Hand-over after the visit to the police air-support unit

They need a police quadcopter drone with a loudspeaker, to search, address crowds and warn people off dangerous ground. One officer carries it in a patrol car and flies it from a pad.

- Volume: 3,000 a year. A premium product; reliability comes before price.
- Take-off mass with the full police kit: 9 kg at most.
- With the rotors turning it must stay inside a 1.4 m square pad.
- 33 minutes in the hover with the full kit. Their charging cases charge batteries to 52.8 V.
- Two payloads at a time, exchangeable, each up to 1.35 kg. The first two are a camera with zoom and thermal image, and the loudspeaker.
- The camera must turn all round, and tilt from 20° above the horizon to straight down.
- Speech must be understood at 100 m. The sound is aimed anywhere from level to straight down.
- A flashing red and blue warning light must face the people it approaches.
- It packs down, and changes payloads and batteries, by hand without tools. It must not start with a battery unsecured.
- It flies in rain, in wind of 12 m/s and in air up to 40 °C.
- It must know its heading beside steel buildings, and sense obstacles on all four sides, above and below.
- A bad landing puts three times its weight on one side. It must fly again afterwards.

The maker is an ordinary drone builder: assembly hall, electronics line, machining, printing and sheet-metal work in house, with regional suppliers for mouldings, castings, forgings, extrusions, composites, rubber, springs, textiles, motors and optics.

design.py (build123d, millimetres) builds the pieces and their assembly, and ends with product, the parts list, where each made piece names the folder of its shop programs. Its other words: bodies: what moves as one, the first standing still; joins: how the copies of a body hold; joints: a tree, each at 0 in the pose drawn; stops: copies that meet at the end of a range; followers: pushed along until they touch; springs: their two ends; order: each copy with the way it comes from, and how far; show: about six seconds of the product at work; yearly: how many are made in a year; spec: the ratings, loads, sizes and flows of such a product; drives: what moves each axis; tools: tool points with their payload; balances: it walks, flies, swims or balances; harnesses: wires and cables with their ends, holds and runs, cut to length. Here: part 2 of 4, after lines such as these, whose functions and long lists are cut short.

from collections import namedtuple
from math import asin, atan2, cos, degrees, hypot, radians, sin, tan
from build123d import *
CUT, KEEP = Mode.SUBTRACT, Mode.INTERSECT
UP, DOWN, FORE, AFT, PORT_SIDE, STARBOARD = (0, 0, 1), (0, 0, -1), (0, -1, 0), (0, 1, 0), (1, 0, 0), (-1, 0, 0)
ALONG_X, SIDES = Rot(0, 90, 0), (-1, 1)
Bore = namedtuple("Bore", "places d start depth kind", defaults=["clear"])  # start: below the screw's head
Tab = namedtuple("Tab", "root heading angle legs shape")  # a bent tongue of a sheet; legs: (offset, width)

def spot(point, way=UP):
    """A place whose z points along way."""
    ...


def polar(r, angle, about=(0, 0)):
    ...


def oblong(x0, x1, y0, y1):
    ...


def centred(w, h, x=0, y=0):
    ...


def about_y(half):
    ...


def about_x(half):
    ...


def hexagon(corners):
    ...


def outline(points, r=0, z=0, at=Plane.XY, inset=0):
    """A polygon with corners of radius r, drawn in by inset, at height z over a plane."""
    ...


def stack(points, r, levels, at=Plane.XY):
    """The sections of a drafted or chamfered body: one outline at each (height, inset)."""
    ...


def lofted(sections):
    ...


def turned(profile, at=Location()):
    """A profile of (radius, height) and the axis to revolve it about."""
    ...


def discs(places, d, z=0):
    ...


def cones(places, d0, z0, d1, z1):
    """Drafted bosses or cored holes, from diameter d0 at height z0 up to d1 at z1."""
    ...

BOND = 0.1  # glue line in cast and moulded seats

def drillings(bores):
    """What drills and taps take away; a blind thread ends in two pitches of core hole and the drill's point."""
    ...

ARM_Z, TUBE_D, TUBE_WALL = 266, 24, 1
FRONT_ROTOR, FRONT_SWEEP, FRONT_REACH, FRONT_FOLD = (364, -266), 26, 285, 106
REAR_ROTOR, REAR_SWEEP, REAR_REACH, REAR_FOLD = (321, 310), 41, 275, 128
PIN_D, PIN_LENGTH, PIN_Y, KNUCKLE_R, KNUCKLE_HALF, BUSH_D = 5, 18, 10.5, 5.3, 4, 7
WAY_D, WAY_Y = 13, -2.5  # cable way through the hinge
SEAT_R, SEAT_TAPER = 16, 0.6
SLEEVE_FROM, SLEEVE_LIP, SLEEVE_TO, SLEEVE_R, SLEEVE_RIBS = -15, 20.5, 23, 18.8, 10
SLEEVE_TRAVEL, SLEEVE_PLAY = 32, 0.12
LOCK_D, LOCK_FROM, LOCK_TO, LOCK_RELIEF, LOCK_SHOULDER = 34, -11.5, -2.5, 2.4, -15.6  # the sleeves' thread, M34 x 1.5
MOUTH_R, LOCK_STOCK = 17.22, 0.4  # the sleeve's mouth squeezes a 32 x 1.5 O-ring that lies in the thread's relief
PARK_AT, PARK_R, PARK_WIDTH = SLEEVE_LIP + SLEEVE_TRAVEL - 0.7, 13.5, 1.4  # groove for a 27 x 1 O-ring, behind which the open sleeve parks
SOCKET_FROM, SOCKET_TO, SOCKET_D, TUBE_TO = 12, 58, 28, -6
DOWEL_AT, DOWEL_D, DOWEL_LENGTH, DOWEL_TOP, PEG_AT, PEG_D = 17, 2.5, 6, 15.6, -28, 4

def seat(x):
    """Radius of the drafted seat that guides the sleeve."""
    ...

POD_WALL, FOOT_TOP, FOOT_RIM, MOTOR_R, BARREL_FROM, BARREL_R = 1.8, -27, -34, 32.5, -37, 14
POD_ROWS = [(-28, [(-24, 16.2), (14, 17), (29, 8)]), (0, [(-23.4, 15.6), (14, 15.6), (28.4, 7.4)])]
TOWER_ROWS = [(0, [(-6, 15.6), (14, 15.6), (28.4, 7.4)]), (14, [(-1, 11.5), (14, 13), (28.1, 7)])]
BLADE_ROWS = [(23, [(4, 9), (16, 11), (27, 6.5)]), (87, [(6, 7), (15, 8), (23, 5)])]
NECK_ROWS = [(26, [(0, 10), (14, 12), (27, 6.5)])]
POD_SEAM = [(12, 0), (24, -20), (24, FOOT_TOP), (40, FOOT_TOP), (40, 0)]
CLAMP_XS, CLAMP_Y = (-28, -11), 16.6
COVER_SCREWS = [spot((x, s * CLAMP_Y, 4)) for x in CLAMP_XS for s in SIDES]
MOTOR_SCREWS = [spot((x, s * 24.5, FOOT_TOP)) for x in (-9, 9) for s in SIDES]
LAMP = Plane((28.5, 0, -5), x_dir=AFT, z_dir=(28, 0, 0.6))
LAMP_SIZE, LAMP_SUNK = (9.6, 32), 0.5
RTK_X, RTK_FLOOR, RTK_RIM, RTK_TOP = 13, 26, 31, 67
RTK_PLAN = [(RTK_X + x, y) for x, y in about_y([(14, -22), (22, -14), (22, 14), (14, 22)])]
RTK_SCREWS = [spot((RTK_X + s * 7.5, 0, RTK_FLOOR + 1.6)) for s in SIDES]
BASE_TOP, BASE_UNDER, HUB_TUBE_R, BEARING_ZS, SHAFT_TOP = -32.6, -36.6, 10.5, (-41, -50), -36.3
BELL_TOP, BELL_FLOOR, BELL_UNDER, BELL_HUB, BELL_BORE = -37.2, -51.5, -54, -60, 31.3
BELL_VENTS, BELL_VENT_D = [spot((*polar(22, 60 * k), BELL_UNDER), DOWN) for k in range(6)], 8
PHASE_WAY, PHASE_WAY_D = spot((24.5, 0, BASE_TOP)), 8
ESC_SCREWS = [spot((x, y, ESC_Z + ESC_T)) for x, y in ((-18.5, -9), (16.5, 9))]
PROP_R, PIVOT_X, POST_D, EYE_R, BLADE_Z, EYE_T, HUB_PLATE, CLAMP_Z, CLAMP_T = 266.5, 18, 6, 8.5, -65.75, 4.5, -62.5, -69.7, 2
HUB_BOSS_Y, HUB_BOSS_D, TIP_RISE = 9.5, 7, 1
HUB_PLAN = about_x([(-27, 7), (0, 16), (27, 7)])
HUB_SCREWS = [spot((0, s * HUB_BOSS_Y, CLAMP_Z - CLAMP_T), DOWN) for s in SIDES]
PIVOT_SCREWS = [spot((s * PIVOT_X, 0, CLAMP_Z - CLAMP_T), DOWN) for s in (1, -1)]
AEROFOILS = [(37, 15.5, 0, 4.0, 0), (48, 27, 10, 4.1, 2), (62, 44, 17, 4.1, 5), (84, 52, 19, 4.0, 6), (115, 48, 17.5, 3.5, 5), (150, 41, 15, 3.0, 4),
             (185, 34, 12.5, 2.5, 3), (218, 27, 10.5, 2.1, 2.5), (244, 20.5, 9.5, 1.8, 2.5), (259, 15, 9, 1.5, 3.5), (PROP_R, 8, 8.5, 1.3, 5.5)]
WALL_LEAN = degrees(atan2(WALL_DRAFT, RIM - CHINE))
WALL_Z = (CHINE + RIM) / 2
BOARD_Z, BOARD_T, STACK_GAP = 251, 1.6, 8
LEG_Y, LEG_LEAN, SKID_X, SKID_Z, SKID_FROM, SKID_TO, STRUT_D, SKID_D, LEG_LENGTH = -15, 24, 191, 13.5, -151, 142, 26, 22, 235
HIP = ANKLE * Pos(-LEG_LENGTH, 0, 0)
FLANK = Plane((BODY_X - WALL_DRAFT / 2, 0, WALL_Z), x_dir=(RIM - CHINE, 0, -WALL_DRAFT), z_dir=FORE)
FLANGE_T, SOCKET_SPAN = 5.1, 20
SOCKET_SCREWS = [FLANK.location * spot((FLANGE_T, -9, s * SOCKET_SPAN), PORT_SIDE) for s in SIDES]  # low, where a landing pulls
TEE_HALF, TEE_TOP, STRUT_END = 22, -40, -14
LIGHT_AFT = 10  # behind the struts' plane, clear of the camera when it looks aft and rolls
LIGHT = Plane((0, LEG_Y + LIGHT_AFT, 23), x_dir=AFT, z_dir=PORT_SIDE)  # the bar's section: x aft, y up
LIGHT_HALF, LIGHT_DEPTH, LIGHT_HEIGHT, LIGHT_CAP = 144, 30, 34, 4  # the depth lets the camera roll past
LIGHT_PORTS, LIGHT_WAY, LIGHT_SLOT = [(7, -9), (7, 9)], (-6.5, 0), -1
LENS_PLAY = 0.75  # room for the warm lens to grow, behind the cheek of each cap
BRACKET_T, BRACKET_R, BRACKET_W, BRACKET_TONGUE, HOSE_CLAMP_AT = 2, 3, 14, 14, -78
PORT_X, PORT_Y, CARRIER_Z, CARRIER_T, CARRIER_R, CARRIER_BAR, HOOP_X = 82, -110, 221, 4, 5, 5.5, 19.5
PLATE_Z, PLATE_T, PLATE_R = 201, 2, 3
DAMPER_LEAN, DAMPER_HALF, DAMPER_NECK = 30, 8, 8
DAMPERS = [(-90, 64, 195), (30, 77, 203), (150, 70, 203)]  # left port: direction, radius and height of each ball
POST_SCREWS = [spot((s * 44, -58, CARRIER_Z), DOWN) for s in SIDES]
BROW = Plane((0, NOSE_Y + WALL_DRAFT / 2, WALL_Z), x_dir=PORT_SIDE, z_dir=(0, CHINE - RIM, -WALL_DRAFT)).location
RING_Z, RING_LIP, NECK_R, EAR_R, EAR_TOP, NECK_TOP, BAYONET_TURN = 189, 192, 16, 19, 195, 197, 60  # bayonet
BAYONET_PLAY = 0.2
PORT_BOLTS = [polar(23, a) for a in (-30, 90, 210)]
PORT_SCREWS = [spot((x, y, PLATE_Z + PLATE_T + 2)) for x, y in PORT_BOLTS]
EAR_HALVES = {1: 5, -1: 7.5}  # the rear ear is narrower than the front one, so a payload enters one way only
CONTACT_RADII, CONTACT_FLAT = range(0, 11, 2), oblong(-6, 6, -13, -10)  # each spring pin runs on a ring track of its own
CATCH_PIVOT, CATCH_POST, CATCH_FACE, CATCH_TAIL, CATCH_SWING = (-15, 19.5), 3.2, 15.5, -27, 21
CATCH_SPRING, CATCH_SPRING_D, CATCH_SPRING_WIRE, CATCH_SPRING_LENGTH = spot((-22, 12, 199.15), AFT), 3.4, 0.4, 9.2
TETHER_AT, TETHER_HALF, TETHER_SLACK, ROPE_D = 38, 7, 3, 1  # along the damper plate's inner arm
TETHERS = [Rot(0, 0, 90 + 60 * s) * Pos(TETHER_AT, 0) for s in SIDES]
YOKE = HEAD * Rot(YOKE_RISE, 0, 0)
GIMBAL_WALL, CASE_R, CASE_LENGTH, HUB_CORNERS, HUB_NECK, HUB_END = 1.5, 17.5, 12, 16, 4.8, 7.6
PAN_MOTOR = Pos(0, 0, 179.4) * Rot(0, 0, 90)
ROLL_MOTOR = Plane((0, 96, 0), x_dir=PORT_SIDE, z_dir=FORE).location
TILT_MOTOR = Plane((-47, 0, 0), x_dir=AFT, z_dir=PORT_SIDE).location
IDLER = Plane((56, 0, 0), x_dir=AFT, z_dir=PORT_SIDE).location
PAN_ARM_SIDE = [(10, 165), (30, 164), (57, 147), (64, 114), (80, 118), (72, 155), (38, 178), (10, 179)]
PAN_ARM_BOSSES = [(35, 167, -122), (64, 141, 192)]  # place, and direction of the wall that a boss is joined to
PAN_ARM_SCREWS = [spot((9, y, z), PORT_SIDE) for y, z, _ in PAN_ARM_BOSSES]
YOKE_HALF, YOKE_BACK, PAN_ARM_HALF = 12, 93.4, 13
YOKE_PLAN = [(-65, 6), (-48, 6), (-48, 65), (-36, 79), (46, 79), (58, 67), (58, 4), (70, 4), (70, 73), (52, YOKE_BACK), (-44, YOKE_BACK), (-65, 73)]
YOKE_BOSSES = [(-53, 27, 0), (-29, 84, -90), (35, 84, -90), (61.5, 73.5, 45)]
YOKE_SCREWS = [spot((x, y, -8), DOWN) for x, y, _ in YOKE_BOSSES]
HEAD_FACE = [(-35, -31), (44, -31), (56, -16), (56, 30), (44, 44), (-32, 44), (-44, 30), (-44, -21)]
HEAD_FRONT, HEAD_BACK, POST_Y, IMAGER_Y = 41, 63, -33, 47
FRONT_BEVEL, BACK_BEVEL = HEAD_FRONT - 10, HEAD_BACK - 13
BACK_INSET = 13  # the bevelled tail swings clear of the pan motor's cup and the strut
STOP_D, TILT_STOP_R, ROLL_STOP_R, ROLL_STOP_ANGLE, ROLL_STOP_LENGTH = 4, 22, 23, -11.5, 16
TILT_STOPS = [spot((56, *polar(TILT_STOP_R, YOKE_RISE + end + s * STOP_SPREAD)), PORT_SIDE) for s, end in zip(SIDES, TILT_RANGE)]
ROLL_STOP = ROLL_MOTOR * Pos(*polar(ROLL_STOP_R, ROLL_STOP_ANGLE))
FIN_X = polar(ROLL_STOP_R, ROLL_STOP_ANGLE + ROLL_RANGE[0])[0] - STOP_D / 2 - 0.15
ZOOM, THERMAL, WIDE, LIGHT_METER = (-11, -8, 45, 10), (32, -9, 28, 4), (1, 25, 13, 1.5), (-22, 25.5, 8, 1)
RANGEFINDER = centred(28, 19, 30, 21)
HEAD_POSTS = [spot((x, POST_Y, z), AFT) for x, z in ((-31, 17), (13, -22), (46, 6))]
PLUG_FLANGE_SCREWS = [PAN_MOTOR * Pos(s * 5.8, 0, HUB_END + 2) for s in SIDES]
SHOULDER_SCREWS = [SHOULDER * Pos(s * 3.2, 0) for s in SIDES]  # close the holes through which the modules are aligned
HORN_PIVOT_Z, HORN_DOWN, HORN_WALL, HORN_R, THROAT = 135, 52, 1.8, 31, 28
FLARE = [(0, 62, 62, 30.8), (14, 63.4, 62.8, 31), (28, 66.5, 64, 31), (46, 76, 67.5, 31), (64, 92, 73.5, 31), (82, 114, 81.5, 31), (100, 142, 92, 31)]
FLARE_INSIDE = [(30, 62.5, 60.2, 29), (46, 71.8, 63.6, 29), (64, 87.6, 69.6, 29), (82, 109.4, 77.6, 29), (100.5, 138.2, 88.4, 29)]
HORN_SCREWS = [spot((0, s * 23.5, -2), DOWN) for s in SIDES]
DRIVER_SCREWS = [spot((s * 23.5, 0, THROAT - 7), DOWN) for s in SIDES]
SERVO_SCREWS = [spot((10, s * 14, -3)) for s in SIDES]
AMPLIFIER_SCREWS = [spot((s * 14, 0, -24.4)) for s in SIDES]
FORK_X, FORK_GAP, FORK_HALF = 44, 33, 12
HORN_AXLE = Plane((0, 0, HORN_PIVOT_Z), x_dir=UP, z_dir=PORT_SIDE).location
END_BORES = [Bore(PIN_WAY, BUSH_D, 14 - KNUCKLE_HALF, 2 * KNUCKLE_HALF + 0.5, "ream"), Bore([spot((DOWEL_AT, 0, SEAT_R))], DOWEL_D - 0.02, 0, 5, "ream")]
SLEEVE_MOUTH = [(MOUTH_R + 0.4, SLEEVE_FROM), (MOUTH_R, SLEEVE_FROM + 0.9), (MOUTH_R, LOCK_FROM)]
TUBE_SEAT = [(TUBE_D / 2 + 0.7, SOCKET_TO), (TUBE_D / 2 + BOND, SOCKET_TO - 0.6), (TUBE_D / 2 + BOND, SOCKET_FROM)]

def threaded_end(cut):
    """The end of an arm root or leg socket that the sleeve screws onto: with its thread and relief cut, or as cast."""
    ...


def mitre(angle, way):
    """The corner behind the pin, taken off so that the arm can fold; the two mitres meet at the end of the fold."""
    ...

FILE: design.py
def arm_end(fold, drilled):
    """Turned and drilled, or as cast, with stock in the socket and on the shoulder that the sleeve's lip bears on."""
    stop, r, near, far = SLEEVE_TO + SLEEVE_TRAVEL, SOCKET_D / 2, PARK_AT - PARK_WIDTH / 2, PARK_AT + PARK_WIDTH / 2
    groove = [(r, SLEEVE_LIP), (r, near), (PARK_R, near), (PARK_R, far), (r, far)] if drilled else [(r, SLEEVE_LIP + LOCK_STOCK)]
    socket = TUBE_SEAT if drilled else [(TUBE_D / 2 - 0.2, SOCKET_TO), (TUBE_D / 2 - 0.65, SOCKET_FROM)]
    with BuildPart() as end:
        revolve(*turned([(0, 0), (SEAT_R - 0.5, 0), (seat(0.5), 0.5), (seat(SLEEVE_LIP), SLEEVE_LIP - 0.3), (seat(SLEEVE_LIP) - 0.3, SLEEVE_LIP), *groove,
                         (r, stop), (r - 0.25, stop + 0.3), (r - 0.25, stop + 0.9), (r, stop + 1.2), (r, SOCKET_TO), *socket, (11, SOCKET_FROM), (10.3, 7), (0, 7)], ALONG_X))
        extrude(mitre(fold - REAR_FOLD / 2, 1), 40, mode=CUT)
        with BuildPart():
            extrude(discs([Pos(0, PIN_Y)], 2 * KNUCKLE_R), KNUCKLE_HALF, both=True)
            extrude(discs([ALONG_X], 2 * seat(SLEEVE_LIP) - 0.2, -8), 16, mode=KEEP)
        add(cones([spot((0, PIN_Y, 0), way) for way in (UP, DOWN)], 2 * KNUCKLE_R + 0.4, KNUCKLE_HALF, 2 * KNUCKLE_R + 1.4, 17), mode=CUT)
        add(cones([Pos(0, WAY_Y) * ALONG_X], WAY_D + 1.2, 0, WAY_D, 7.5), mode=CUT)
        if drilled:
            add(drillings(END_BORES), mode=CUT)
    return end.part


def make_front_arm_end(drilled=True):
    return arm_end(FRONT_FOLD, drilled)


def make_rear_arm_end(drilled=True):
    return arm_end(REAR_FOLD, drilled)


def make_lock_sleeve(threaded=True):
    """Slides over a joint and screws onto its inner half; the lip clamps the butting faces together. An O-ring in its mouth keeps it from shaking back."""
    r, runout = LOCK_D / 2, LOCK_TO + LOCK_RELIEF
    nut = [*SLEEVE_MOUTH, (r, LOCK_FROM), (r, LOCK_TO), (MOUTH_R, LOCK_TO), (MOUTH_R, runout), (seat(runout) + SLEEVE_PLAY, runout)]
    bore = nut[::-1] if threaded else [(seat(SLEEVE_FROM) + SLEEVE_PLAY, SLEEVE_FROM)]
    with BuildPart() as sleeve:
        revolve(*turned([*bore, (SLEEVE_R + 0.25, SLEEVE_FROM), (SLEEVE_R - 0.2, SLEEVE_TO - 2), (SLEEVE_R - 0.8, SLEEVE_TO),
                         (SOCKET_D / 2 + 0.15, SLEEVE_TO), (SOCKET_D / 2 + 0.15, SLEEVE_LIP), (seat(SLEEVE_LIP) + SLEEVE_PLAY, SLEEVE_LIP)], ALONG_X))
        for k in range(SLEEVE_RIBS):
            grip = Rot(360 * k / SLEEVE_RIBS, 0, 0) * Plane.YZ.location
            loft([outline([(-w - 0.6, 17.7), (w + 0.6, 17.7), (w, top), (-w, top)], 0, x, grip) for x, w, top in ((-12, 3, 18.7), (-8, 3.2, 20), (17, 2.8, 19.5), (20, 2.4, 18.4))], ruled=True)
    return sleeve.part


# ---------------------------------------------------------------- motor pods
def pod_sections(rows, wall=0, closed=False):
    return [outline(about_x(half), 3, z - (wall if closed and k == len(rows) - 1 else 0), inset=wall) for k, (z, half) in enumerate(rows)]


def barrel(to, way):
    """Half of the saddle round the arm tube: way 1 the upper, -1 the lower."""
    profile = outline([(BARREL_FROM, 0), (to, 0), (to, BARREL_R + 0.5), (BARREL_FROM, BARREL_R)])
    return profile, Axis((0, 0, 0), (way, 0, 0)), 180


def pod_room():
    return pod_sections([(FOOT_TOP - 2, POD_ROWS[0][1]), POD_ROWS[1]], POD_WALL)


def make_motor_pod():
    with BuildPart() as pod:
        loft(pod_sections(POD_ROWS), ruled=True)
        extrude(outline(POD_SEAM, at=Plane.XZ), 20, both=True, mode=CUT)
        revolve(*turned([(0, FOOT_TOP), (MOTOR_R - 1.7, FOOT_TOP), (MOTOR_R - 0.2, FOOT_TOP - 1.5), (MOTOR_R, FOOT_RIM), (MOTOR_R - 1.8, FOOT_RIM),
                         (MOTOR_R - 2, FOOT_TOP - 2.2), (MOTOR_R - 2.6, FOOT_TOP - 1.6), (0, FOOT_TOP - 1.6)]))
        add(cones(COVER_SCREWS[2:], 6, FOOT_TOP - 4.5, 5.4, -4))
        loft(pod_room(), ruled=True, mode=CUT)
        revolve(*barrel(TUBE_TO, -1))
        for s in SIDES:
            loft([outline(oblong(s * 5 - half, s * 5 + half, low, -12), 0, x, Plane.YZ) for x, half, low in ((BARREL_FROM + 1, 0.6, -13.6), (-23.2, 0.8, -25))], ruled=True)  # gusset
            lug = [(CLAMP_XS[0] - 3, s * 10), (CLAMP_XS[0] - 3, s * (CLAMP_Y + 2.4)), (CLAMP_XS[1] + 2.5, s * (CLAMP_Y + 2.65)),
                   (CLAMP_XS[1] + 2.5, s * (CLAMP_Y - 2.5)), (-22, s * (CLAMP_Y - 2.5))]
            loft([outline(lug, 2, -6.6, Rot(0, 1, 0)), outline(lug, 2)], ruled=True)
        extrude(discs(COVER_SCREWS, 1.8), -11, mode=CUT)
        extrude(discs([ALONG_X], TUBE_D + 2 * BOND, BARREL_FROM), TUBE_TO - BARREL_FROM, mode=CUT)
        add(cones([Pos(PEG_AT, 0, -TUBE_D / 2)], PEG_D - 0.06, -0.6, PEG_D - 0.12, 1.5))
        add(cones(MOTOR_SCREWS, 6.6, BASE_TOP - FOOT_TOP, 6.8, -1))
        extrude(discs(MOTOR_SCREWS, 3.4), -6, mode=CUT)
    return pod.part


def pod_cover(rows):
    """Closes the pod over the bonded tube, with the lamp's tongue and a hollow tower."""
    with BuildPart() as cover:
        loft(pod_sections(POD_ROWS), ruled=True)
        loft(pod_sections(POD_ROWS, POD_WALL), ruled=True, mode=CUT)
        extrude(outline(POD_SEAM, at=Plane.XZ), 20, both=True, mode=KEEP)
        loft(pod_sections(TOWER_ROWS + rows), ruled=True)
        revolve(*barrel(1, 1))
        for x in CLAMP_XS:
            revolve(outline([(x - 3, 12), (x + 3, 12), (x + 2.2, 15.4), (x - 2.2, 15.4)]), Axis.X, 180)
        add(cones(COVER_SCREWS, 5.9, -4, 5.7, 0))
        add(cones(COVER_SCREWS, 4.6, 0, 5.2, 12), mode=CUT)
        add(cones(COVER_SCREWS, 2.4, -4, 2.6, 0), mode=CUT)
        loft(pod_sections(TOWER_ROWS + rows, POD_WALL, True), ruled=True, mode=CUT)
        extrude(discs([ALONG_X], TUBE_D + 2 * BOND, BARREL_FROM), 1 - BARREL_FROM, mode=CUT)
        extrude(outline(centred(*LAMP_SIZE), 2, -LAMP_SUNK, LAMP, -0.1), 3, mode=CUT)
        extrude(outline(centred(*LAMP_SIZE), 2, 0, LAMP, 1.4), -3, mode=CUT)
    return cover.part


def make_antenna_blade():
    return pod_cover(BLADE_ROWS)


def make_antenna_neck():
    with BuildPart() as neck:
        add(pod_cover(NECK_ROWS))
        add(cones(RTK_SCREWS, 4.4, -7, 4.6, -3))
        extrude(discs(RTK_SCREWS, 1.8), -7, mode=CUT)
        extrude(discs([Pos(RTK_X, 0, RTK_FLOOR)], 6), -2, mode=CUT)
    return neck.part


def make_antenna_tray():
    with BuildPart() as tray:
        loft(stack(RTK_PLAN, 8, [(RTK_FLOOR, 5), (RTK_RIM - 1, 0.1), (RTK_RIM, 0)]), ruled=True)
        loft(stack(RTK_PLAN, 8, [(RTK_RIM, 1.8), (RTK_RIM + 1.2, 1.9)]), ruled=True)
        loft(stack(RTK_PLAN, 8, [(RTK_FLOOR + 1.6, 5.6), (RTK_RIM - 0.8, 3), (RTK_RIM + 1.2, 2.9)]), ruled=True, mode=CUT)
        revolve(*turned([(11.8, 1), (13.4, 1), (13.3, 4), (11.9, 4)], Pos(RTK_X, 0, RTK_FLOOR)))
        extrude(discs(RTK_SCREWS, 2.5), -2, mode=CUT)
        extrude(discs([Pos(RTK_X, 0, RTK_FLOOR)], 6), 2, mode=CUT)
    return tray.part


def make_antenna_cap():
    with BuildPart() as cap:
        loft(stack(RTK_PLAN, 8, [(RTK_RIM, 0), (RTK_RIM + 3, 0.1), (RTK_RIM + 6, 1.8), (RTK_TOP - 2, 5), (RTK_TOP, 7)]), ruled=True)
        loft(stack(RTK_PLAN, 8, [(RTK_RIM, 1.7), (RTK_RIM + 2.5, 1.8), (RTK_RIM + 5.5, 3.4), (RTK_TOP - 2.7, 6.6), (RTK_TOP - 1.6, 7.7)]), ruled=True, mode=CUT)
    return cap.part


def make_lamp_lens():
    with BuildPart() as lens:
        loft(stack(centred(*LAMP_SIZE), 2, [(-LAMP_SUNK, 0), (0.2, 0.05), (1, 0.8)]), ruled=True)
    return lens.part


# ---------------------------------------------------------------- motors and propellers
# Two 688 bearings. The lower one is pressed in (16 M6) and takes the thrust; the upper one slides (16 H6) on a wave washer that preloads both.
BASE_END, BEARING_R, FLOATING_R, BEARING_W, LAND_R, PRELOAD_GAP = BEARING_ZS[1], 7.995, 8.005, 5, 7, 0.6
LAND_FROM, LAND_TO = BEARING_ZS[1] + BEARING_W, BEARING_ZS[0] - PRELOAD_GAP
STATOR_SHOULDER = -39.5
BASE_OUTSIDE = [(HUB_TUBE_R - 0.4, BASE_END), (HUB_TUBE_R, BASE_END + 0.4), (HUB_TUBE_R, STATOR_SHOULDER), (12, STATOR_SHOULDER), (12, BASE_UNDER),
                (MOTOR_R - 0.4, BASE_UNDER), (MOTOR_R, BASE_UNDER + 0.4), (MOTOR_R, FOOT_RIM)]
BASE_PILOT = [(MOTOR_R - 1.9, FOOT_RIM), (MOTOR_R - 1.9, BASE_TOP - 0.4), (MOTOR_R - 2.3, BASE_TOP)]
UPPER_SEAT = [(FLOATING_R + 0.4, BASE_TOP), (FLOATING_R, BASE_TOP - 0.4), (FLOATING_R, LAND_TO)]
LOWER_SEAT = [(BEARING_R + 0.4, BASE_END), (BEARING_R, BASE_END + 0.4), (BEARING_R, LAND_FROM)]
BASE_BORES = [Bore(MOTOR_SCREWS, 3, FOOT_TOP - BASE_TOP, 5, "tap"), Bore(ESC_SCREWS, 2, 1.8, 5, "tap"), Bore([PHASE_WAY], PHASE_WAY_D, 0, 5)]
BELL_OUTSIDE = [(14.5, BELL_HUB), (15, BELL_HUB + 0.5), (15, BELL_UNDER), (MOTOR_R - 1, BELL_UNDER), (MOTOR_R, BELL_UNDER + 1), (MOTOR_R, BELL_TOP)]
BELL_INSIDE = [(BELL_BORE + 0.3, BELL_TOP), (BELL_BORE, BELL_TOP - 0.3), (BELL_BORE, -50), (BELL_BORE - 1.5, -50), (BELL_BORE - 1.5, BELL_FLOOR)]
BELL_BORES = [Bore(BELL_VENTS, BELL_VENT_D, 0, 3), Bore(HUB_SCREWS, 3, BELL_HUB - CLAMP_Z + CLAMP_T, 9.5, "tap"), Bore([spot((0, 0, BELL_HUB), DOWN)], 8, 0, 9, "ream")]
SHAFT_R, JOURNAL_R, SHAFT_PRESS_R, SHAFT_COLLAR_R, SHAFT_END = 4, 3.996, 4.014, 5.2, -62  # seat 8 s5; journal 8 g5, on which the screw clamps both inner rings and their spacer
SHAFT_WASHER_Z = BEARING_ZS[0] + BEARING_W
SHAFT_SCREW = spot((0, 0, SHAFT_WASHER_Z + 0.8))
SHAFT_THREAD = Bore([SHAFT_SCREW], 4, SHAFT_SCREW.position.Z - SHAFT_TOP, 8.4, "blind tap")


def make_motor_base():
    with BuildPart() as base:
        revolve(*turned([*BASE_OUTSIDE, *BASE_PILOT, *UPPER_SEAT, (LAND_R, LAND_TO), (LAND_R, LAND_FROM), *LOWER_SEAT[::-1]]))
        add(drillings(BASE_BORES), mode=CUT)
    return base.part


def make_motor_bell():
    with BuildPart() as bell:
        revolve(*turned([*BELL_OUTSIDE, *BELL_INSIDE, (SHAFT_R + 0.4, BELL_FLOOR), (SHAFT_R, BELL_FLOOR - 0.4), (SHAFT_R, BELL_HUB)]))
        add(drillings(BELL_BORES), mode=CUT)
    return bell.part


SHAFT_JOURNAL = [(SHAFT_R - 0.4, SHAFT_TOP), (JOURNAL_R, SHAFT_TOP - 0.4), (JOURNAL_R, BASE_END), (SHAFT_COLLAR_R, BASE_END)]
SHAFT_SEAT = [(SHAFT_PRESS_R - 0.4, SHAFT_END), (SHAFT_PRESS_R, SHAFT_END + 0.8), (SHAFT_PRESS_R, BELL_FLOOR), (SHAFT_COLLAR_R, BELL_FLOOR)]


def make_motor_shaft():
    with BuildPart() as shaft:
        revolve(*turned([(0, SHAFT_TOP), *SHAFT_JOURNAL, *SHAFT_SEAT[::-1], (0, SHAFT_END)]))
        add(drillings([SHAFT_THREAD]), mode=CUT)
    return shaft.part


HUB_BORES = [Bore(PIVOT_SCREWS, 3, CLAMP_T, 11, "tap"), Bore(HUB_SCREWS, 3.2, CLAMP_T, 11), Bore([spot((0, 0, HUB_PLATE), DOWN)], 8.1, 0, 3, "ream")]


def make_propeller_hub(drilled=True):
    with BuildPart() as hub:
        loft(stack(HUB_PLAN, 6, [(HUB_PLATE, 0.15), (BELL_HUB, 0)]), ruled=True)
        add(cones(PIVOT_SCREWS, POST_D + 0.3, CLAMP_Z - CLAMP_T - HUB_PLATE, POST_D, -CLAMP_T))
        add(cones(HUB_SCREWS, HUB_BOSS_D + 0.6, CLAMP_Z - CLAMP_T - HUB_PLATE, HUB_BOSS_D, -CLAMP_T))
        if drilled:
            add(drillings(HUB_BORES), mode=CUT)
    return hub.part


def make_hub_clamp():
    with BuildPart() as clamp:
        extrude(outline(HUB_PLAN, 6, CLAMP_Z), -CLAMP_T)
        extrude(discs(PIVOT_SCREWS + HUB_SCREWS, 3.2), -CLAMP_T, mode=CUT)
        extrude(discs([Pos(0, 0, CLAMP_Z)], 7), -CLAMP_T, mode=CUT)
    return clamp.part


def aerofoil_line(row, side):
    """Points from the leading to the trailing edge: side 1 the upper face, -1 the lower, 0 the camber line."""
    r, chord, angle, thickness, sweep = row
    points, rise = [], TIP_RISE * (r - AEROFOILS[0][0]) / (PROP_R - AEROFOILS[0][0])
    for along, full in ((0, 0), (0.06, 0.5), (0.17, 0.87), (0.33, 1), (0.55, 0.85), (0.78, 0.48), (1, 0)):
        y, z = polar((0.5 - along) * chord, angle)
        camber = 0.16 * (chord - 8) * along * (1 - along) * (angle > 0)
        points.append(Vector(r - PIVOT_X, y - sweep, z + camber + rise + side * (0.4 + full * (thickness / 2 - 0.4))))
    return points


def aerofoil(row):
    upper, lower = aerofoil_line(row, 1), aerofoil_line(row, -1)[::-1]
    return Face(Wire([Edge.make_spline(upper), Edge.make_line(upper[-1], lower[0]), Edge.make_spline(lower), Edge.make_line(lower[-1], upper[0])]))


def make_anticlockwise_blade():
    with BuildPart() as blade:
        loft([aerofoil(row) for row in AEROFOILS])
        with BuildSketch():
            Circle(EYE_R)
            Rectangle(20, 2 * EYE_R, align=(Align.MIN, Align.CENTER))
            with Locations((0.25 - EYE_R, 0)):  # flat for the gate
                Rectangle(1, EYE_R, align=(Align.MAX, Align.CENTER), mode=CUT)
        extrude(amount=EYE_T / 2, both=True, taper=2)
        add(cones([Location()], POST_D + 0.25, -EYE_T / 2, POST_D + 0.45, EYE_T / 2), mode=CUT)
    return blade.part


def make_clockwise_blade():
    with BuildPart() as blade:
        add(make_anticlockwise_blade())
        mirror(about=Plane.XZ, mode=Mode.REPLACE)
    return blade.part


# ---------------------------------------------------------------- legs
SOCKET_BORES = [Bore(SOCKET_SCREWS, 4.3, 0, FLANGE_T + 1)]
TENON = centred(20, 21)  # keys the leg against turning


def socket_pocket():
    """Cores the thick place behind the flange."""
    return lofted(stack(centred(8, 9, -44), 3, [(-24, -0.3), (-12, 0.3)], HIP * Plane.XZ.location))


def make_leg_socket(drilled=True):
    with BuildPart() as socket:
        revolve(*turned([(0, -48), (11, -47.5), (15, -43), (15.5, -22), *threaded_end(drilled), (0, 0)], HIP * ALONG_X))
        loft([outline(oblong(0, t, -h, h), 0, z, FLANK) for z, t, h in ((-26, FLANGE_T - 0.2, 13.6), (0, FLANGE_T + 0.3, 14.2), (26, FLANGE_T - 0.2, 13.6))], ruled=True)
        loft([outline(oblong(2, 9 - h / 2, -12 + h, 5 - h), 0, z, FLANK) for z, h in ((-8, 1), (0, 0), (8, 1))], ruled=True)
        add(socket_pocket(), mode=CUT)
        loft(stack(TENON, 7, [(-43, 1.1), (-0.6, 0), (0.1, -0.5)], HIP * ALONG_X), ruled=True, mode=CUT)
        if drilled:
            add(drillings(SOCKET_BORES), mode=CUT)
    return socket.part


def make_leg_plug():
    with BuildPart() as plug:
        revolve(*turned([(0, 0), (SEAT_R, 0), (seat(SLEEVE_LIP), SLEEVE_LIP - 0.4), (seat(SLEEVE_LIP) - 0.4, SLEEVE_LIP), (STRUT_D / 2 - TUBE_WALL - BOND, SLEEVE_LIP),
                         (STRUT_D / 2 - TUBE_WALL - 0.4, 49), (11.3, 50), (0, 50)], ALONG_X))
        loft(stack(TENON, 7, [(-22, 1.4), (-21, 0.66), (0, 0.13)], ALONG_X), ruled=True)
        revolve(*turned([(0, -19), (6.4, -19), (7.2, 3), (9, 5), (10, 50), (0, 50)], ALONG_X), mode=CUT)
    return plug.part


TEE_SOCKET = [(0, TEE_TOP), (STRUT_D / 2 + 0.35, TEE_TOP), (STRUT_D / 2 + BOND, STRUT_END), (11.4, STRUT_END), (8.6, -3), (0, -3)]
TEE_BORE = [(0, -TEE_HALF), (SKID_D / 2 + 0.32, -TEE_HALF), (SKID_D / 2 + BOND, 0), (SKID_D / 2 + 0.32, TEE_HALF), (0, TEE_HALF)]


def make_skid_tee():
    with BuildPart() as tee:
        revolve(*turned([(0, -TEE_HALF), (12.8, -TEE_HALF), (13.3, 0), (12.8, TEE_HALF), (0, TEE_HALF)]))
        revolve(*turned([(0, TEE_TOP), (15.3, TEE_TOP), (15.1, STRUT_END), (11, 0), (0, 0)], ALONG_X))
        revolve(*turned(TEE_SOCKET, ALONG_X), mode=CUT)
        revolve(*turned(TEE_BORE), mode=CUT)
    return tee.part


def make_skid_cap():
    with BuildPart() as cap:
        revolve(*turned([(0, 3), (SKID_Z - 0.8, 3), (SKID_Z - 0.55, -15.5), (SKID_Z - 0.05, -16.3), (SKID_Z, -19), (SKID_D / 2 + 0.1, -19), (SKID_D / 2 - 0.3, -18), (SKID_D / 2 - 0.5, 0), (0, 0)]))
        fillet(cap.edges().filter_by(GeomType.CIRCLE).sort_by(Axis.Z)[-1], 2.5)
    return cap.part


# ---------------------------------------------------------------- bent sheet: carrier, damper plates, light brackets
def bend(tab, z, t, r):
    """The sections, axis and angle of a tab's bend, and the tab's face after it."""
    root = Pos(*tab.root, z) * Rot(0, 0, tab.heading)
    centre, way = (t + r, -1) if tab.angle > 0 else (-r, 1)
    sections = [root * outline(centred(w, t, v, t / 2), at=Plane.YZ) for v, w in tab.legs]
    swung = root * Pos(0, 0, centre) * Rot(0, -tab.angle, 0) * Pos(0, 0, -centre)
    return (sections, Axis((0, 0, centre), (0, way, 0)).located(root), abs(tab.angle)), swung * tab.shape


def bent_sheet(base, tabs, z, t, r):
    with BuildPart() as sheet:
        extrude(Pos(0, 0, z) * base, t)
        for tab in tabs:
            arc, face = bend(tab, z, t, r)
            revolve(*arc)
            extrude(face, t)
    return sheet.part


def truss(paths, width, pads=(), holes=(), square=()):
    """Bars with round joints along paths, bars with square ends, round pads (x, y, d) and holes (x, y, d)."""
    with BuildSketch() as sketch:
        for path in (*paths, *square):
            for a, b in zip(path, path[1:]):
                with Locations(((a[0] + b[0]) / 2, (a[1] + b[1]) / 2)):
                    Rectangle(hypot(b[0] - a[0], b[1] - a[1]), width, rotation=degrees(atan2(b[1] - a[1], b[0] - a[0])))
        knees = {p for path in paths for p in path} | {p for path in square for p in path[1:-1]}
        for x, y, d in (*[(*p, width) for p in sorted(knees)], *pads):
            with Locations((x, y)):
                Circle(d / 2)
        for x, y, d in holes:
            with Locations((x, y)):
                Circle(d / 2, mode=CUT)
    return sketch.sketch.face()


def damper_seat(radius, height, end, underside, t, r):
    """Where a tab leaves its sheet, and how far along it the ball's hole lies. end: 1 above the ball, -1 below."""
    a = radians(DAMPER_LEAN)
    along = DAMPER_HALF if end > 0 else -DAMPER_HALF - t
    length = (underside - r * (1 - cos(a)) - height - along * cos(a)) / sin(a)
    return radius + along * sin(a) - length * cos(a) - r * sin(a), length


def damper_ways(side):
    return [(way if side > 0 else 180 - way, radius, height) for way, radius, height in DAMPERS]


def eye_tab(length, width):
    return truss([], width, [(length, 0, 16)], [(length, 0, DAMPER_NECK)], [[(0, 0), (length, 0)]])


def carrier_layout():
    """The carrier's flat truss and its seven tabs: the hoop, and one over each damper."""
    w, a = CARRIER_BAR, radians(90 - WALL_LEAN)
    rise = (WALL_Z - CARRIER_Z - CARRIER_T - CARRIER_R * (1 - cos(a))) / sin(a)
    hoop_y = BROW.position.Y + rise * cos(a) + CARRIER_R * sin(a)
    hoop = truss([], w, [(rise, s * 15, 10) for s in SIDES], [(rise, s * 15, 3.4) for s in SIDES], [about_x([(0, HOOP_X), (rise - 8, HOOP_X), (rise, 15)])])
    tabs, paths, square = [Tab((0, hoop_y), -90, 90 - WALL_LEAN, [(-HOOP_X, w), (HOOP_X, w)], hoop)], [], []
    for s in SIDES:
        roots = []
        for way, radius, height in damper_ways(s):
            at, length = damper_seat(radius, height, 1, CARRIER_Z, CARRIER_T, CARRIER_R)
            roots.append([polar(at - back, way, (s * PORT_X, PORT_Y)) for back in (7, 0)])
            if len(roots) == 1:
                prongs = truss([], w, [(length, 0, 16)], [(length, 0, DAMPER_NECK)], [[(0, -21), (4, -21), (length, 0), (4, 21), (0, 21)]])
                tabs.append(Tab(roots[-1][1], way, -DAMPER_LEAN, [(-21, w), (21, w)], prongs))
            else:
                tabs.append(Tab(roots[-1][1], way, -DAMPER_LEAN, [(0, w)], eye_tab(length, w)))
        (_, (_, front)), outer, inner = roots
        shoulder, elbow, post = (s * 30, -106), (s * (PORT_X + 21), -118), (s * 44, -58)
        paths += [[(0, -106), shoulder, inner[0], (s * 56, -58)], [inner[0], elbow, outer[0], (s * 100, -58), post]]
        square += [outer, inner, [(s * HOOP_X, -106), (s * HOOP_X, hoop_y)], [elbow, (elbow[0], front)], [shoulder, (s * (PORT_X - 21), front + 5), (s * (PORT_X - 21), front)]]
    posts = [tuple(p.position)[:2] for p in POST_SCREWS]
    return truss(paths, w, [(*p, 11) for p in posts], [(*p, 3.4) for p in posts], square), tabs, CARRIER_Z, CARRIER_T, CARRIER_R


def make_payload_carrier():
    return bent_sheet(*carrier_layout())


def plate_layout(side):
    tabs = []
    for way, radius, height in damper_ways(side):
        at, length = damper_seat(radius, height, -1, PLATE_Z, PLATE_T, PLATE_R)
        tabs.append(Tab(polar(at, way), way, -DAMPER_LEAN, [(0, 9)], eye_tab(length, 9)))
    eye = tuple((TETHERS[side > 0] * Pos(0, side * TETHER_HALF)).position)[:2]
    pads = [(0, 0, 44), *[(*p, 9) for p in PORT_BOLTS], (*eye, 12), (CATCH_PIVOT[0] - 3, CATCH_PIVOT[1] - 3.5, 15)]  # the last covers the catch and its spring
    base = truss([], 9, pads, [(0, 0, 22.2), *[(*p, 2.8) for p in PORT_BOLTS], (*eye, 6)], [[polar(15, t.heading), t.root] for t in tabs])
    return (base + outline(CONTACT_FLAT, inset=0.1)).face(), tabs, PLATE_Z, PLATE_T, PLATE_R


def make_right_damper_plate():
    return bent_sheet(*plate_layout(-1))


def make_left_damper_plate():
    return bent_sheet(*plate_layout(1))


def bracket_layout(side):
    """The light bar's hanger: x up from the bar's middle; its foot is cranked aft to the screw ports, and its tongue lies against the strut."""
    a = radians(LEG_LEAN)
    face = LIGHT_HALF + LIGHT_CAP + BRACKET_T
    knee = SKID_Z + (SKID_X - STRUT_D / 2 / cos(a) - face) / tan(a) - LIGHT.origin.Z - (BRACKET_R + BRACKET_T) * tan(a / 2)
    foot = [(up, -side * (LIGHT_AFT + aft)) for aft, up in LIGHT_PORTS]
    base = truss([foot], BRACKET_W, [], [(*p, 3.4) for p in foot], [[foot[1], (knee - BRACKET_W, 0), (knee, 0)]])
    tongue = truss([], BRACKET_W, [(BRACKET_TONGUE, 0, BRACKET_W)], [], [[(0, 0), (BRACKET_TONGUE, 0)]])
    return base, [Tab((knee, 0), 0, -LEG_LEAN, [(0, BRACKET_W)], tongue)], 0, BRACKET_T, BRACKET_R


def make_right_light_bracket():
    return bent_sheet(*bracket_layout(-1))

def make_left_light_bracket():
    return bent_sheet(*bracket_layout(1))


# ---------------------------------------------------------------- light bar
def light_section():
    """The extrusion: slots for lens and board, two screw ports, fins at the back."""
    front, top = -LIGHT_DEPTH / 2, LIGHT_HEIGHT / 2
    board_slot = [(-3.4, 15.2), (-3.4, 13.4), (-1.9, 13.4), (-1.9, 15.2), (0, 15.2), (0, 12), (1.5, 12), (1.5, 15.2)]
    with BuildSketch() as sketch:
        add(outline(oblong(front, -front - 3, -top, top), 2))
        for y in range(-12, 13, 6):
            add(outline(oblong(-front - 4, -front, y - 0.9, y + 0.9), 0.7))
        add(outline(about_x([(front - 1, 13), (front + 1.5, 13), (front + 1.5, 15.2), (front + 3.7, 15.2), (front + 3.7, 13), (front + 5.2, 13), (front + 5.2, 15.2),
                             *[(LIGHT_SLOT + x, y) for x, y in board_slot], (-front - 4.8, 15.2)]), 0.5), mode=CUT)
        with Locations(*LIGHT_PORTS):
            with Locations((0.6, 0)):
                RectangleRounded(7, 5.8, 1.5)
            Circle(1.2, mode=CUT)
            Rectangle(4, 1.2, align=(Align.MAX, Align.CENTER), mode=CUT)
    return sketch.sketch.face()


def make_light_housing():
    with BuildPart() as housing:
        extrude(light_section(), LIGHT_HALF, both=True)
    return housing.part


def make_light_lens():
    with BuildPart() as lens:
        Box(2, 30, 2 * (LIGHT_HALF - LENS_PLAY))
    return lens.part


def make_light_cap():
    plan, ports = centred(LIGHT_DEPTH + 1, LIGHT_HEIGHT + 1), [Pos(*p) for p in LIGHT_PORTS]
    with BuildPart() as cap:
        loft(stack(plan, 3, [(0, 0), (2.5, 0.1), (LIGHT_CAP, 1.4)]), ruled=True)
        loft(stack(oblong(-1.5, 3, -13, 13), 2, [(0, 0), (1.5, 0.2)]), ruled=True, mode=CUT)
        loft(stack(oblong(-LIGHT_DEPTH / 2 - 0.4, 1.5 - LIGHT_DEPTH / 2, -12.8, 12.8), 0.6, [(-14, 0.15), (0, 0)]), ruled=True)  # a cheek over the lens's end
        add(cones(ports, 3.4, 0, 3.2, LIGHT_CAP), mode=CUT)
        add(cones([Pos(*LIGHT_WAY)], 7, 0, 6.8, LIGHT_CAP), mode=CUT)
    return cap.part


# ---------------------------------------------------------------- payload ports
RING_BORES = [Bore(PORT_SCREWS, 2.5, PLATE_T + 2, 7, "blind tap")]


def ear(side, play=0, z0=RING_LIP, z1=EAR_TOP):
    """A bayonet ear, side 1 the rear and -1 the front one; with play, the gap that it passes."""
    half = EAR_HALVES[side] + 2 * play
    with BuildPart(mode=Mode.PRIVATE) as lug:
        revolve(*turned(oblong(NECK_R - 1, EAR_R + play, z0, z1)))
        extrude(outline(about_y([(half + 0.2, 0), (half, side * 20)])), z1, mode=KEEP)
    return lug.part


def spring_slot():
    """Open above, where the damper plate covers it."""
    x, y, z = CATCH_SPRING.position
    plan = centred(CATCH_SPRING_D + 0.4, CATCH_SPRING_LENGTH, x, y + CATCH_SPRING_LENGTH / 2)
    return stack(plan, 0.5, [(z - CATCH_SPRING_D / 2 - 0.1, 0), (PLATE_Z, -0.05)])


def catch_window():
    return stack(oblong(-30, -4.4, CATCH_FACE, 26), 0, [(RING_LIP, 0), (PLATE_Z, -0.25)])


def make_port_ring(drilled=True):
    under, (post_x, post_y) = RING_Z + BAYONET_PLAY, CATCH_PIVOT
    with BuildPart() as ring:
        revolve(*turned([(0, under), (21, under), (22, RING_Z + 1), (22.4, PLATE_Z), (0, PLATE_Z)]))
        add(cones([Pos(*p) for p in PORT_BOLTS], 5.4, RING_Z + 1.5, 6.2, PLATE_Z))
        # For the catch: a lug that seats its spring, a shelf, a window in the wall, and its post
        loft(stack(oblong(CATCH_TAIL, -12, 10, CATCH_FACE), 1, [(under, 0.25), (PLATE_Z, 0)]), ruled=True)
        loft(stack([(CATCH_TAIL + 0.3, 12), (-5, 12), (-5, post_y + 2.4), (post_x - 3, post_y + 4), (CATCH_TAIL + 0.3, CATCH_FACE + 1.5)], 1.5, [(under, 0.1), (RING_LIP, 0)]), ruled=True)
        loft(catch_window(), ruled=True, mode=CUT)
        loft(spring_slot(), ruled=True, mode=CUT)
        add(cones([Pos(*CATCH_PIVOT)], CATCH_POST, RING_LIP, CATCH_POST - 0.2, PLATE_Z - 0.1))
        revolve(*turned([(0, RING_LIP), (EAR_R + 0.2, RING_LIP), (EAR_R + 0.7, PLATE_Z), (0, PLATE_Z)]), mode=CUT)
        # A stop for each ear at the end of the twist, and a rib that bars the wrong way round
        for angle, start in ((0, EAR_HALVES[1] + 0.1), (180, EAR_HALVES[-1] + 0.1), (180 + BAYONET_TURN, -EAR_HALVES[-1] - 3.5)):
            loft(stack(oblong(start, start + 3, 11, EAR_R - 0.2), 0, [(RING_LIP, 0), (EAR_TOP, 0.05)], Rot(0, 0, angle)), ruled=True)
        revolve(*turned([(0, RING_Z), (NECK_R + 0.8, RING_Z), (NECK_R + BAYONET_PLAY, RING_Z + 0.6), (NECK_R + 0.4, EAR_TOP), (0, EAR_TOP)]), mode=CUT)
        add([Rot(0, 0, BAYONET_TURN) * ear(s, BAYONET_PLAY, RING_Z, RING_LIP) for s in SIDES], mode=CUT)
        if drilled:
            add(drillings(RING_BORES), mode=CUT)
    return ring.part


def make_port_catch():
    """The ear lifts the nose as the payload is twisted home; pushed back, it draws the nose further in."""
    (x, y), edge, nose = CATCH_PIVOT, CATCH_FACE + 0.05, -EAR_HALVES[1] - 0.1
    plan = [(nose - 0.8, edge), (nose - 0.05, 18), (nose, y), (x + 2, y + 3.8), (CATCH_TAIL, y + 3.8), (CATCH_TAIL, y + 0.5), (x - 4, y + 0.5), (x - 2.6, y - 2.6), (x, edge)]
    with BuildPart() as catch:
        loft(stack(plan, 0.5, [(RING_LIP + 0.1, 0), (PLATE_Z - 0.2, 0.1)]), ruled=True)
        add(cones([Pos(x, y)], CATCH_POST + 0.3, RING_LIP, CATCH_POST + 0.1, PLATE_Z) + cones([Pos(x + 5, y - 0.9)], 2.8, RING_LIP, 2.6, PLATE_Z), mode=CUT)
        loft(spring_slot(), ruled=True, mode=CUT)
    return catch.part


def make_port_cap():
    z = PLATE_Z + PLATE_T
    with BuildPart() as cap:
        extrude(Pos(0, 0, z) * truss([[polar(14, a), polar(23, a)] for a in (-30, 90, 210)], 7, [(0, 0, 37)]), 2)
        revolve(*turned([(0, z), (17.5, z), (17.2, z + 12), (15.7, z + 13.5), (0, z + 13.5)]))
        revolve(*turned([(0, z), (15.9, z), (15.6, z + 11.3), (15, z + 12), (0, z + 12)]), mode=CUT)
        extrude(discs(PORT_SCREWS, 2.8), -2, mode=CUT)
        extrude(outline([(-7.5, z), (7.5, z), (6.8, z + 9), (-6.8, z + 9)], at=Plane.YZ), 20, both=True, mode=CUT)
    return cap.part


# ---------------------------------------------------------------- gimbal
PLUG_BORES = [Bore(PLUG_FLANGE_SCREWS, 2.2, 0, 3)]


def make_gimbal_plug(drilled=True):
    floor = PAN_MOTOR.position.Z + HUB_END
    with BuildPart() as plug:
        revolve(*turned([(3.6, floor), (9.55, floor), (9.7, floor - 1.5), (11.5, floor - 1.5), (11.7, floor), (17.2, floor), (17.7, floor - 5.4), (19.5, floor - 5.4), (19.2, RING_Z),
                         (NECK_R, RING_Z), (NECK_R - 0.3, NECK_TOP), (14.2, NECK_TOP), (14.1, NECK_TOP - 1.6), (13.2, NECK_TOP - 1.6), (12.7, RING_Z), (3.8, RING_Z)]))
        add([ear(s) for s in SIDES])
        if drilled:
            add(drillings(PLUG_BORES), mode=CUT)
    return plug.part


def motor_cup(room, at):
    """Outside and inside of a cup that clamps a gimbal motor's case, with room for wires behind it."""
    back, r = -CASE_LENGTH - room, CASE_R + 2
    outside = [(0, 1.6), (r - 1, 1.1), (r, 0), (r, back + 1.5), (r - 2.6, back - 1.1), (0, back - 1.7)]
    inside = [(0, 2), (10, 2), (10, 0.25), (CASE_R + BOND, 0), (CASE_R + BOND, -CASE_LENGTH - BOND), (CASE_R - 1.2, -CASE_LENGTH - 0.2), (CASE_R - 1.2, back + 0.6), (0, back - 0.1)]
    return turned(outside, at), turned(inside, at)


def slab(plan, r, half, side, at=Plane.XY, wall=0):
    """Sections of one drafted, chamfered half of a link, or of the room inside it."""
    return stack(plan, r, [(0, wall), (side * (half - 3 - wall * 0.4), 0.55 + wall), (side * (half - wall), 3 + wall * 0.55)], at)


def wall_bosses(bosses, height, at=Plane.XY, width=5.4):
    """Drafted screw bosses, each run into its nearest wall."""
    at = at.location
    return [lofted(stack(oblong(-2.7, 14, -width / 2, width / 2), 2.4, [(0, 0), (height, -0.8)], at * Pos(x, y) * Rot(0, 0, angle))) for x, y, angle in bosses]


def half_space(side, at=Plane.XY):
    return outline(centred(500, 500), at=at), side * 200


def link_bores(screws, side):
    """Clearance holes in the half under the screws' heads, threads in the other."""
    head = abs(screws[0].position.dot(screws[0].z_axis.direction))
    return [Bore(screws, 2.2, 0, head + 0.5)] if side else [Bore(screws, 2, head, 14.8 - head, "blind tap")]


def pan_arm(side, drilled):
    cups = [motor_cup(2.5, PAN_MOTOR), motor_cup(6.5, YOKE * ROLL_MOTOR * Rot(0, 0, -90))]
    with BuildPart() as arm:
        for outside, _ in cups:
            revolve(*outside)
        if side < 0:  # the fin under the roll motor
            with BuildPart():
                extrude(outline([(0, -15), (0, -19.6), (FIN_X, -19.8), (FIN_X, -25), (FIN_X - 2.5, -24.8), (FIN_X - 5, -14)], at=YOKE * ROLL_MOTOR), -8)
                extrude(outline([(0, -0.1), (-16, -0.3), (-16, -4), (0, -4.2)], at=YOKE * ROLL_MOTOR * Plane.XZ.location), 30, mode=KEEP)
        extrude(*half_space(-side, Plane.YZ), mode=CUT)
        loft(slab(PAN_ARM_SIDE, 5, PAN_ARM_HALF, side, Plane.YZ), ruled=True)
        loft(slab(PAN_ARM_SIDE, 5, PAN_ARM_HALF, side, Plane.YZ, GIMBAL_WALL), ruled=True, mode=CUT)
        for _, inside in cups:
            revolve(*inside, mode=CUT)
        with BuildPart():
            add(wall_bosses(PAN_ARM_BOSSES, side * PAN_ARM_HALF, Plane.YZ))
            loft(slab(PAN_ARM_SIDE, 5, PAN_ARM_HALF, side, Plane.YZ, GIMBAL_WALL / 2), ruled=True, mode=KEEP)
        if side > 0:
            add(cones(PAN_ARM_SCREWS, 4.1, 0, 4.6, 5), mode=CUT)
        if drilled:
            add(drillings(link_bores(PAN_ARM_SCREWS, side > 0)), mode=CUT)
    return arm.part


def make_pan_arm_right(drilled=True):
    return pan_arm(-1, drilled)


def make_pan_arm_left(drilled=True):
    return pan_arm(1, drilled)


YOKE_BORES = {1: link_bores(YOKE_SCREWS, False), -1: [*link_bores(YOKE_SCREWS, True), Bore([spot(ROLL_STOP.position, AFT)], STOP_D - 0.02, 2.6, 7, "ream")]}


def yoke(side, drilled):
    outside, inside = motor_cup(6.5, TILT_MOTOR)
    with BuildPart() as half:
        revolve(*outside)
        revolve(*turned([(0, 1.2), (10.5, 1.5), (11, 2), (11, 8), (17.2, 8.3), (18, 9), (18, 14.8), (16.5, 16.2), (0, 16.7)], IDLER))
        revolve(*turned([(0, 2.4), (13, 2.8), (14, 3.8), (14, 15), (12, 17.2), (0, 17.6)], ROLL_MOTOR))
        extrude(*half_space(-side), mode=CUT)
        loft(slab(YOKE_PLAN, 4, YOKE_HALF, side), ruled=True)
        loft(slab([(x, max(y, 9)) for x, y in YOKE_PLAN], 4, YOKE_HALF, side, wall=GIMBAL_WALL), ruled=True, mode=CUT)
        revolve(*inside, mode=CUT)
        revolve(*turned([(0, 1), (5.4, 1), (5.4, 3.2), (6.5 + BOND, 3.2), (6.5 + BOND, 8.8), (5.4, 8.8), (5.4, 10), (16.2, 10.4), (16.2, 14.4), (0, 15)], IDLER), mode=CUT)  # 686 bearing, bonded where it settles
        revolve(*turned([(0, HUB_NECK), (11.8, HUB_NECK), (12.4, 5.4), (12.4, 14.4), (11, 15.4), (0, 15.9)], ROLL_MOTOR), mode=CUT)
        extrude(outline(hexagon(HUB_CORNERS), at=ROLL_MOTOR, inset=-BOND), 6, mode=CUT)
        with BuildPart():
            add(wall_bosses(YOKE_BOSSES, side * YOKE_HALF))
            if side < 0:
                add(wall_bosses([(ROLL_STOP.position.X, YOKE_BACK - 3, 90)], -YOKE_HALF, width=STOP_D + 3))
            loft(slab(YOKE_PLAN, 4, YOKE_HALF, side, wall=GIMBAL_WALL / 2), ruled=True, mode=KEEP)
        if side < 0:
            add(cones(YOKE_SCREWS, 4.1, 0, 4.6, 5), mode=CUT)
        if drilled:
            add(drillings(YOKE_BORES[side]), mode=CUT)
    return half.part


def make_yoke_upper(drilled=True):
    return yoke(1, drilled)


def make_yoke_lower(drilled=True):
    return yoke(-1, drilled)


HEAD_SCREWS = [post * Pos(0, 0, IMAGER_Y - POST_Y + BOARD_T + 2) for post in HEAD_POSTS]
HEAD_FRONT_BORES, HEAD_BACK_BORES = [Bore(HEAD_POSTS, 2.5, 0, 5.2, "blind tap"), Bore(SHOULDER_SCREWS, 2, 0, 3, "tap")], [Bore(HEAD_SCREWS, 2.7, 0, 2.5)]


def window(lens):
    return Plane.XZ.location * Pos(lens[0], lens[1], HEAD_FRONT)


def head_axle_seats():
    """The hexagon for the tilt motor's hub and the seat of the trunnion, split between the two shells."""
    return [Solid.extrude(outline(hexagon(HUB_CORNERS), at=TILT_MOTOR, inset=-BOND), (8, 0, 0)), Solid.make_cylinder(3 + BOND, 8, Plane(IDLER).offset(-5))]


def make_camera_front(drilled=True):
    with BuildPart() as shell:
        loft(stack(HEAD_FACE, 8, [(0, 0), (FRONT_BEVEL, 1), (HEAD_FRONT, 4.5)], Plane.XZ), ruled=True)
        add(cones([window(ZOOM)], 53, -HEAD_FRONT, 49.4, ZOOM[3]))
        for lens in (THERMAL, WIDE, LIGHT_METER):
            add(cones([window(lens)], lens[2] + 4, -1, lens[2] + 3.2, lens[3]))
        loft(stack(RANGEFINDER, 3, [(HEAD_FRONT - 1, -2), (HEAD_FRONT + 1.5, -1.6)], Plane.XZ), ruled=True)  # bezel
        add(cones(TILT_STOPS[:1], STOP_D + 0.2, -1.6, STOP_D, 6))
        loft(stack(HEAD_FACE, 8, [(0, 1.5), (FRONT_BEVEL - 0.2, 2.5), (HEAD_FRONT - GIMBAL_WALL, 5.6)], Plane.XZ), ruled=True, mode=CUT)
        add(cones([window(ZOOM)], 50, -HEAD_FRONT, 46.9, -GIMBAL_WALL), mode=CUT)
        for lens in (ZOOM, THERMAL, WIDE, LIGHT_METER):
            add(cones([window(lens)], lens[2] + 2 * BOND, -2, lens[2] + 0.4 + lens[3] * 0.08, lens[3]), mode=CUT)
        loft(stack(RANGEFINDER, 3, [(HEAD_FRONT - 2, -BOND), (HEAD_FRONT + 1.5, -0.28)], Plane.XZ), ruled=True, mode=CUT)
        add(cones(HEAD_POSTS, 5.8, -7, 5.2, 0))
        add(head_axle_seats(), mode=CUT)
        if drilled:
            add(drillings(HEAD_FRONT_BORES), mode=CUT)
    return shell.part


def make_camera_back(drilled=True):
    with BuildPart() as shell:
        tail = outline(HEAD_FACE, BACK_INSET + 2, -HEAD_BACK, Plane.XZ, BACK_INSET)
        loft([*stack(HEAD_FACE, 8, [(0, 0), (-BACK_BEVEL, 1.2)], Plane.XZ), tail], ruled=True)
        for x, z in [(-40.5 + 2.6 * k, 34 + 3 * k) for k in range(3)] + [(52.5 - 2.6 * k, 34 + 3 * k) for k in range(3)]:  # cooling ribs on the shoulders
            add(cones([spot((x, 0, z), ((6 - x) * 0.0004, 1, -0.016))], 2.6, -0.5, 1.5, BACK_BEVEL - 3))
        add(cones(TILT_STOPS[1:], STOP_D + 0.2, -1, STOP_D, 6))
        extrude(*half_space(1, Plane.XZ), mode=CUT)
        with BuildPart(mode=CUT):
            floor = outline(HEAD_FACE, BACK_INSET + 2, GIMBAL_WALL - HEAD_BACK, Plane.XZ, BACK_INSET + 0.7)
            loft([*stack(HEAD_FACE, 8, [(0, 1.5), (0.6 - BACK_BEVEL, 2.7)], Plane.XZ), floor], ruled=True)
            add(cones(HEAD_SCREWS, 7.6, -2, 9, 13), mode=CUT)
        add(cones(HEAD_SCREWS, 4.9, 0, 6.1, 13), mode=CUT)
        add(head_axle_seats(), mode=CUT)
        if drilled:
            add(drillings(HEAD_BACK_BORES), mode=CUT)
    return shell.part


CAMERA_TRUNNION = [(4.5, -3), (4.5, -1.6), (3, -1.6), (3, 0), (4, 0), (4, 3.5), (3.003, 3.5), (3.003, 8.6), (2.6, 9)]  # journal for a 686 bearing, 6 k5


def make_camera_trunnion():
    with BuildPart() as pin:
        revolve(*turned([(0, -3), *CAMERA_TRUNNION, (0, 9)]))
    return pin.part


# ---------------------------------------------------------------- loudspeaker
def flare(rows):
    return [outline(centred(w, h), r, z) for z, w, h, r in rows]


def horn_axle_holes():
    return [Solid.make_cylinder(d / 2, 10, Plane((s * 25, 0, 0), z_dir=(s, 0, 0))) for s, d in ((-1, 10.2), (1, 8.2))]


def make_horn():
    """The flare, with the driver's chamber and the throat tube of the folded horn."""
    with BuildPart() as horn:
        loft(flare(FLARE))
        mouth, width, height, corner = FLARE[-1]
        loft(stack(centred(width, height), corner, [(mouth - 2.2, -0.7), (mouth, -0.8)]), ruled=True)  # the rim's lip
        loft(flare(FLARE_INSIDE), mode=CUT)
        add(cones([Location()], 2 * (HORN_R - 1.6), 0, 2 * (HORN_R - 1.9), THROAT), mode=CUT)
        add(cones([Location()], 19, THROAT + 1, 18.2, 62))
        for a in (45, 135):
            loft(stack(centred(33, 2), 0, [(THROAT + 1, 0), (58, 0.35)], Rot(0, 0, a)), ruled=True)
        add(cones([Location()], 13, THROAT, 15.4, 62), mode=CUT)
        add(cones(HORN_SCREWS, 6.2, -THROAT - 3, 5.2, -2))
        add(cones(HORN_SCREWS, 3.2, -THROAT - 5, 2.6, -12), mode=CUT)
        extrude(discs(HORN_SCREWS, 1.8), -10.4, mode=CUT)
        add(cones(DRIVER_SCREWS, 5, -7.5, 4.8, -2))
        extrude(discs(DRIVER_SCREWS, 1.8), -7.4, mode=CUT)
        add(horn_axle_holes(), mode=CUT)
    return horn.part


def make_horn_reflector():
    """Turns the sound back over the throat tube, into the flare."""
    with BuildPart() as cup:
        for rim, shoulder, top, mode in ((18.1, 17.6, 77, Mode.ADD), (16.38, 15.89, 75.3, CUT)):
            with BuildSketch(Plane.XZ) as section:
                Polygon((0, 42), (rim, 42), (shoulder, top), (0, top), align=None)
                fillet(section.vertices().group_by(Axis.Y)[-1].sort_by(Axis.X)[-1], top - 62)
            revolve(mode=mode)
    return cup.part


def horn_dome(wall):
    with BuildSketch(Plane.XZ) as sketch:
        Polygon((0, 0), (0, wall - 35), (HORN_R - 0.8 - wall, wall - 35), (HORN_R - wall, 0), align=None)
        fillet(sketch.vertices().group_by(Axis.Y)[0].sort_by(Axis.X)[-1], 16 - wall)
    return sketch.sketch


def make_horn_back():
    with BuildPart() as back:
        revolve(horn_dome(0))
        with BuildPart(mode=CUT):
            revolve(horn_dome(HORN_WALL))
            add(cones(HORN_SCREWS, 7.6, -2, 8.6, 30), mode=CUT)
            add(cones(SERVO_SCREWS, 4.8, -32, 4.2, -2), mode=CUT)
            add(cones(AMPLIFIER_SCREWS, 4.8, -11, 4.5, -BOARD_T), mode=CUT)
        add(cones(HORN_SCREWS, 4.7, 0, 5.5, 33), mode=CUT)
        extrude(discs(HORN_SCREWS, 2.5), -2, mode=CUT)
        extrude(discs(SERVO_SCREWS + AMPLIFIER_SCREWS, 1.8), -8, mode=CUT)
        add(horn_axle_holes(), mode=CUT)
    return back.part


TRUNNION_BORE = 7
HORN_TRUNNION = [(6.5, -36.3), (6.5, -34.8), (5, -34.8), (5, -32.85), (6.5, -32.85), (6.5, -31.4), (5, -31.4), (5, -28.4), (6.5, -28.4), (6.5, -27)]


def make_horn_trunnion():
    """Hollow pivot that passes the wires into the horn"""
    with BuildPart() as bush:
        revolve(*turned([(TRUNNION_BORE / 2, HORN_TRUNNION[0][1]), *HORN_TRUNNION, (TRUNNION_BORE / 2, HORN_TRUNNION[-1][1])]))
    return bush.part


def fork_axle_seats():
    """The seat of the trunnion and the hexagon for the servo's output."""
    return [HORN_AXLE * Solid.make_cylinder(5, 4, Plane.XY.offset(-FORK_GAP - 3)), Solid.extrude(outline(hexagon(7), 0, FORK_GAP - 1, HORN_AXLE), (4, 0, 0))]
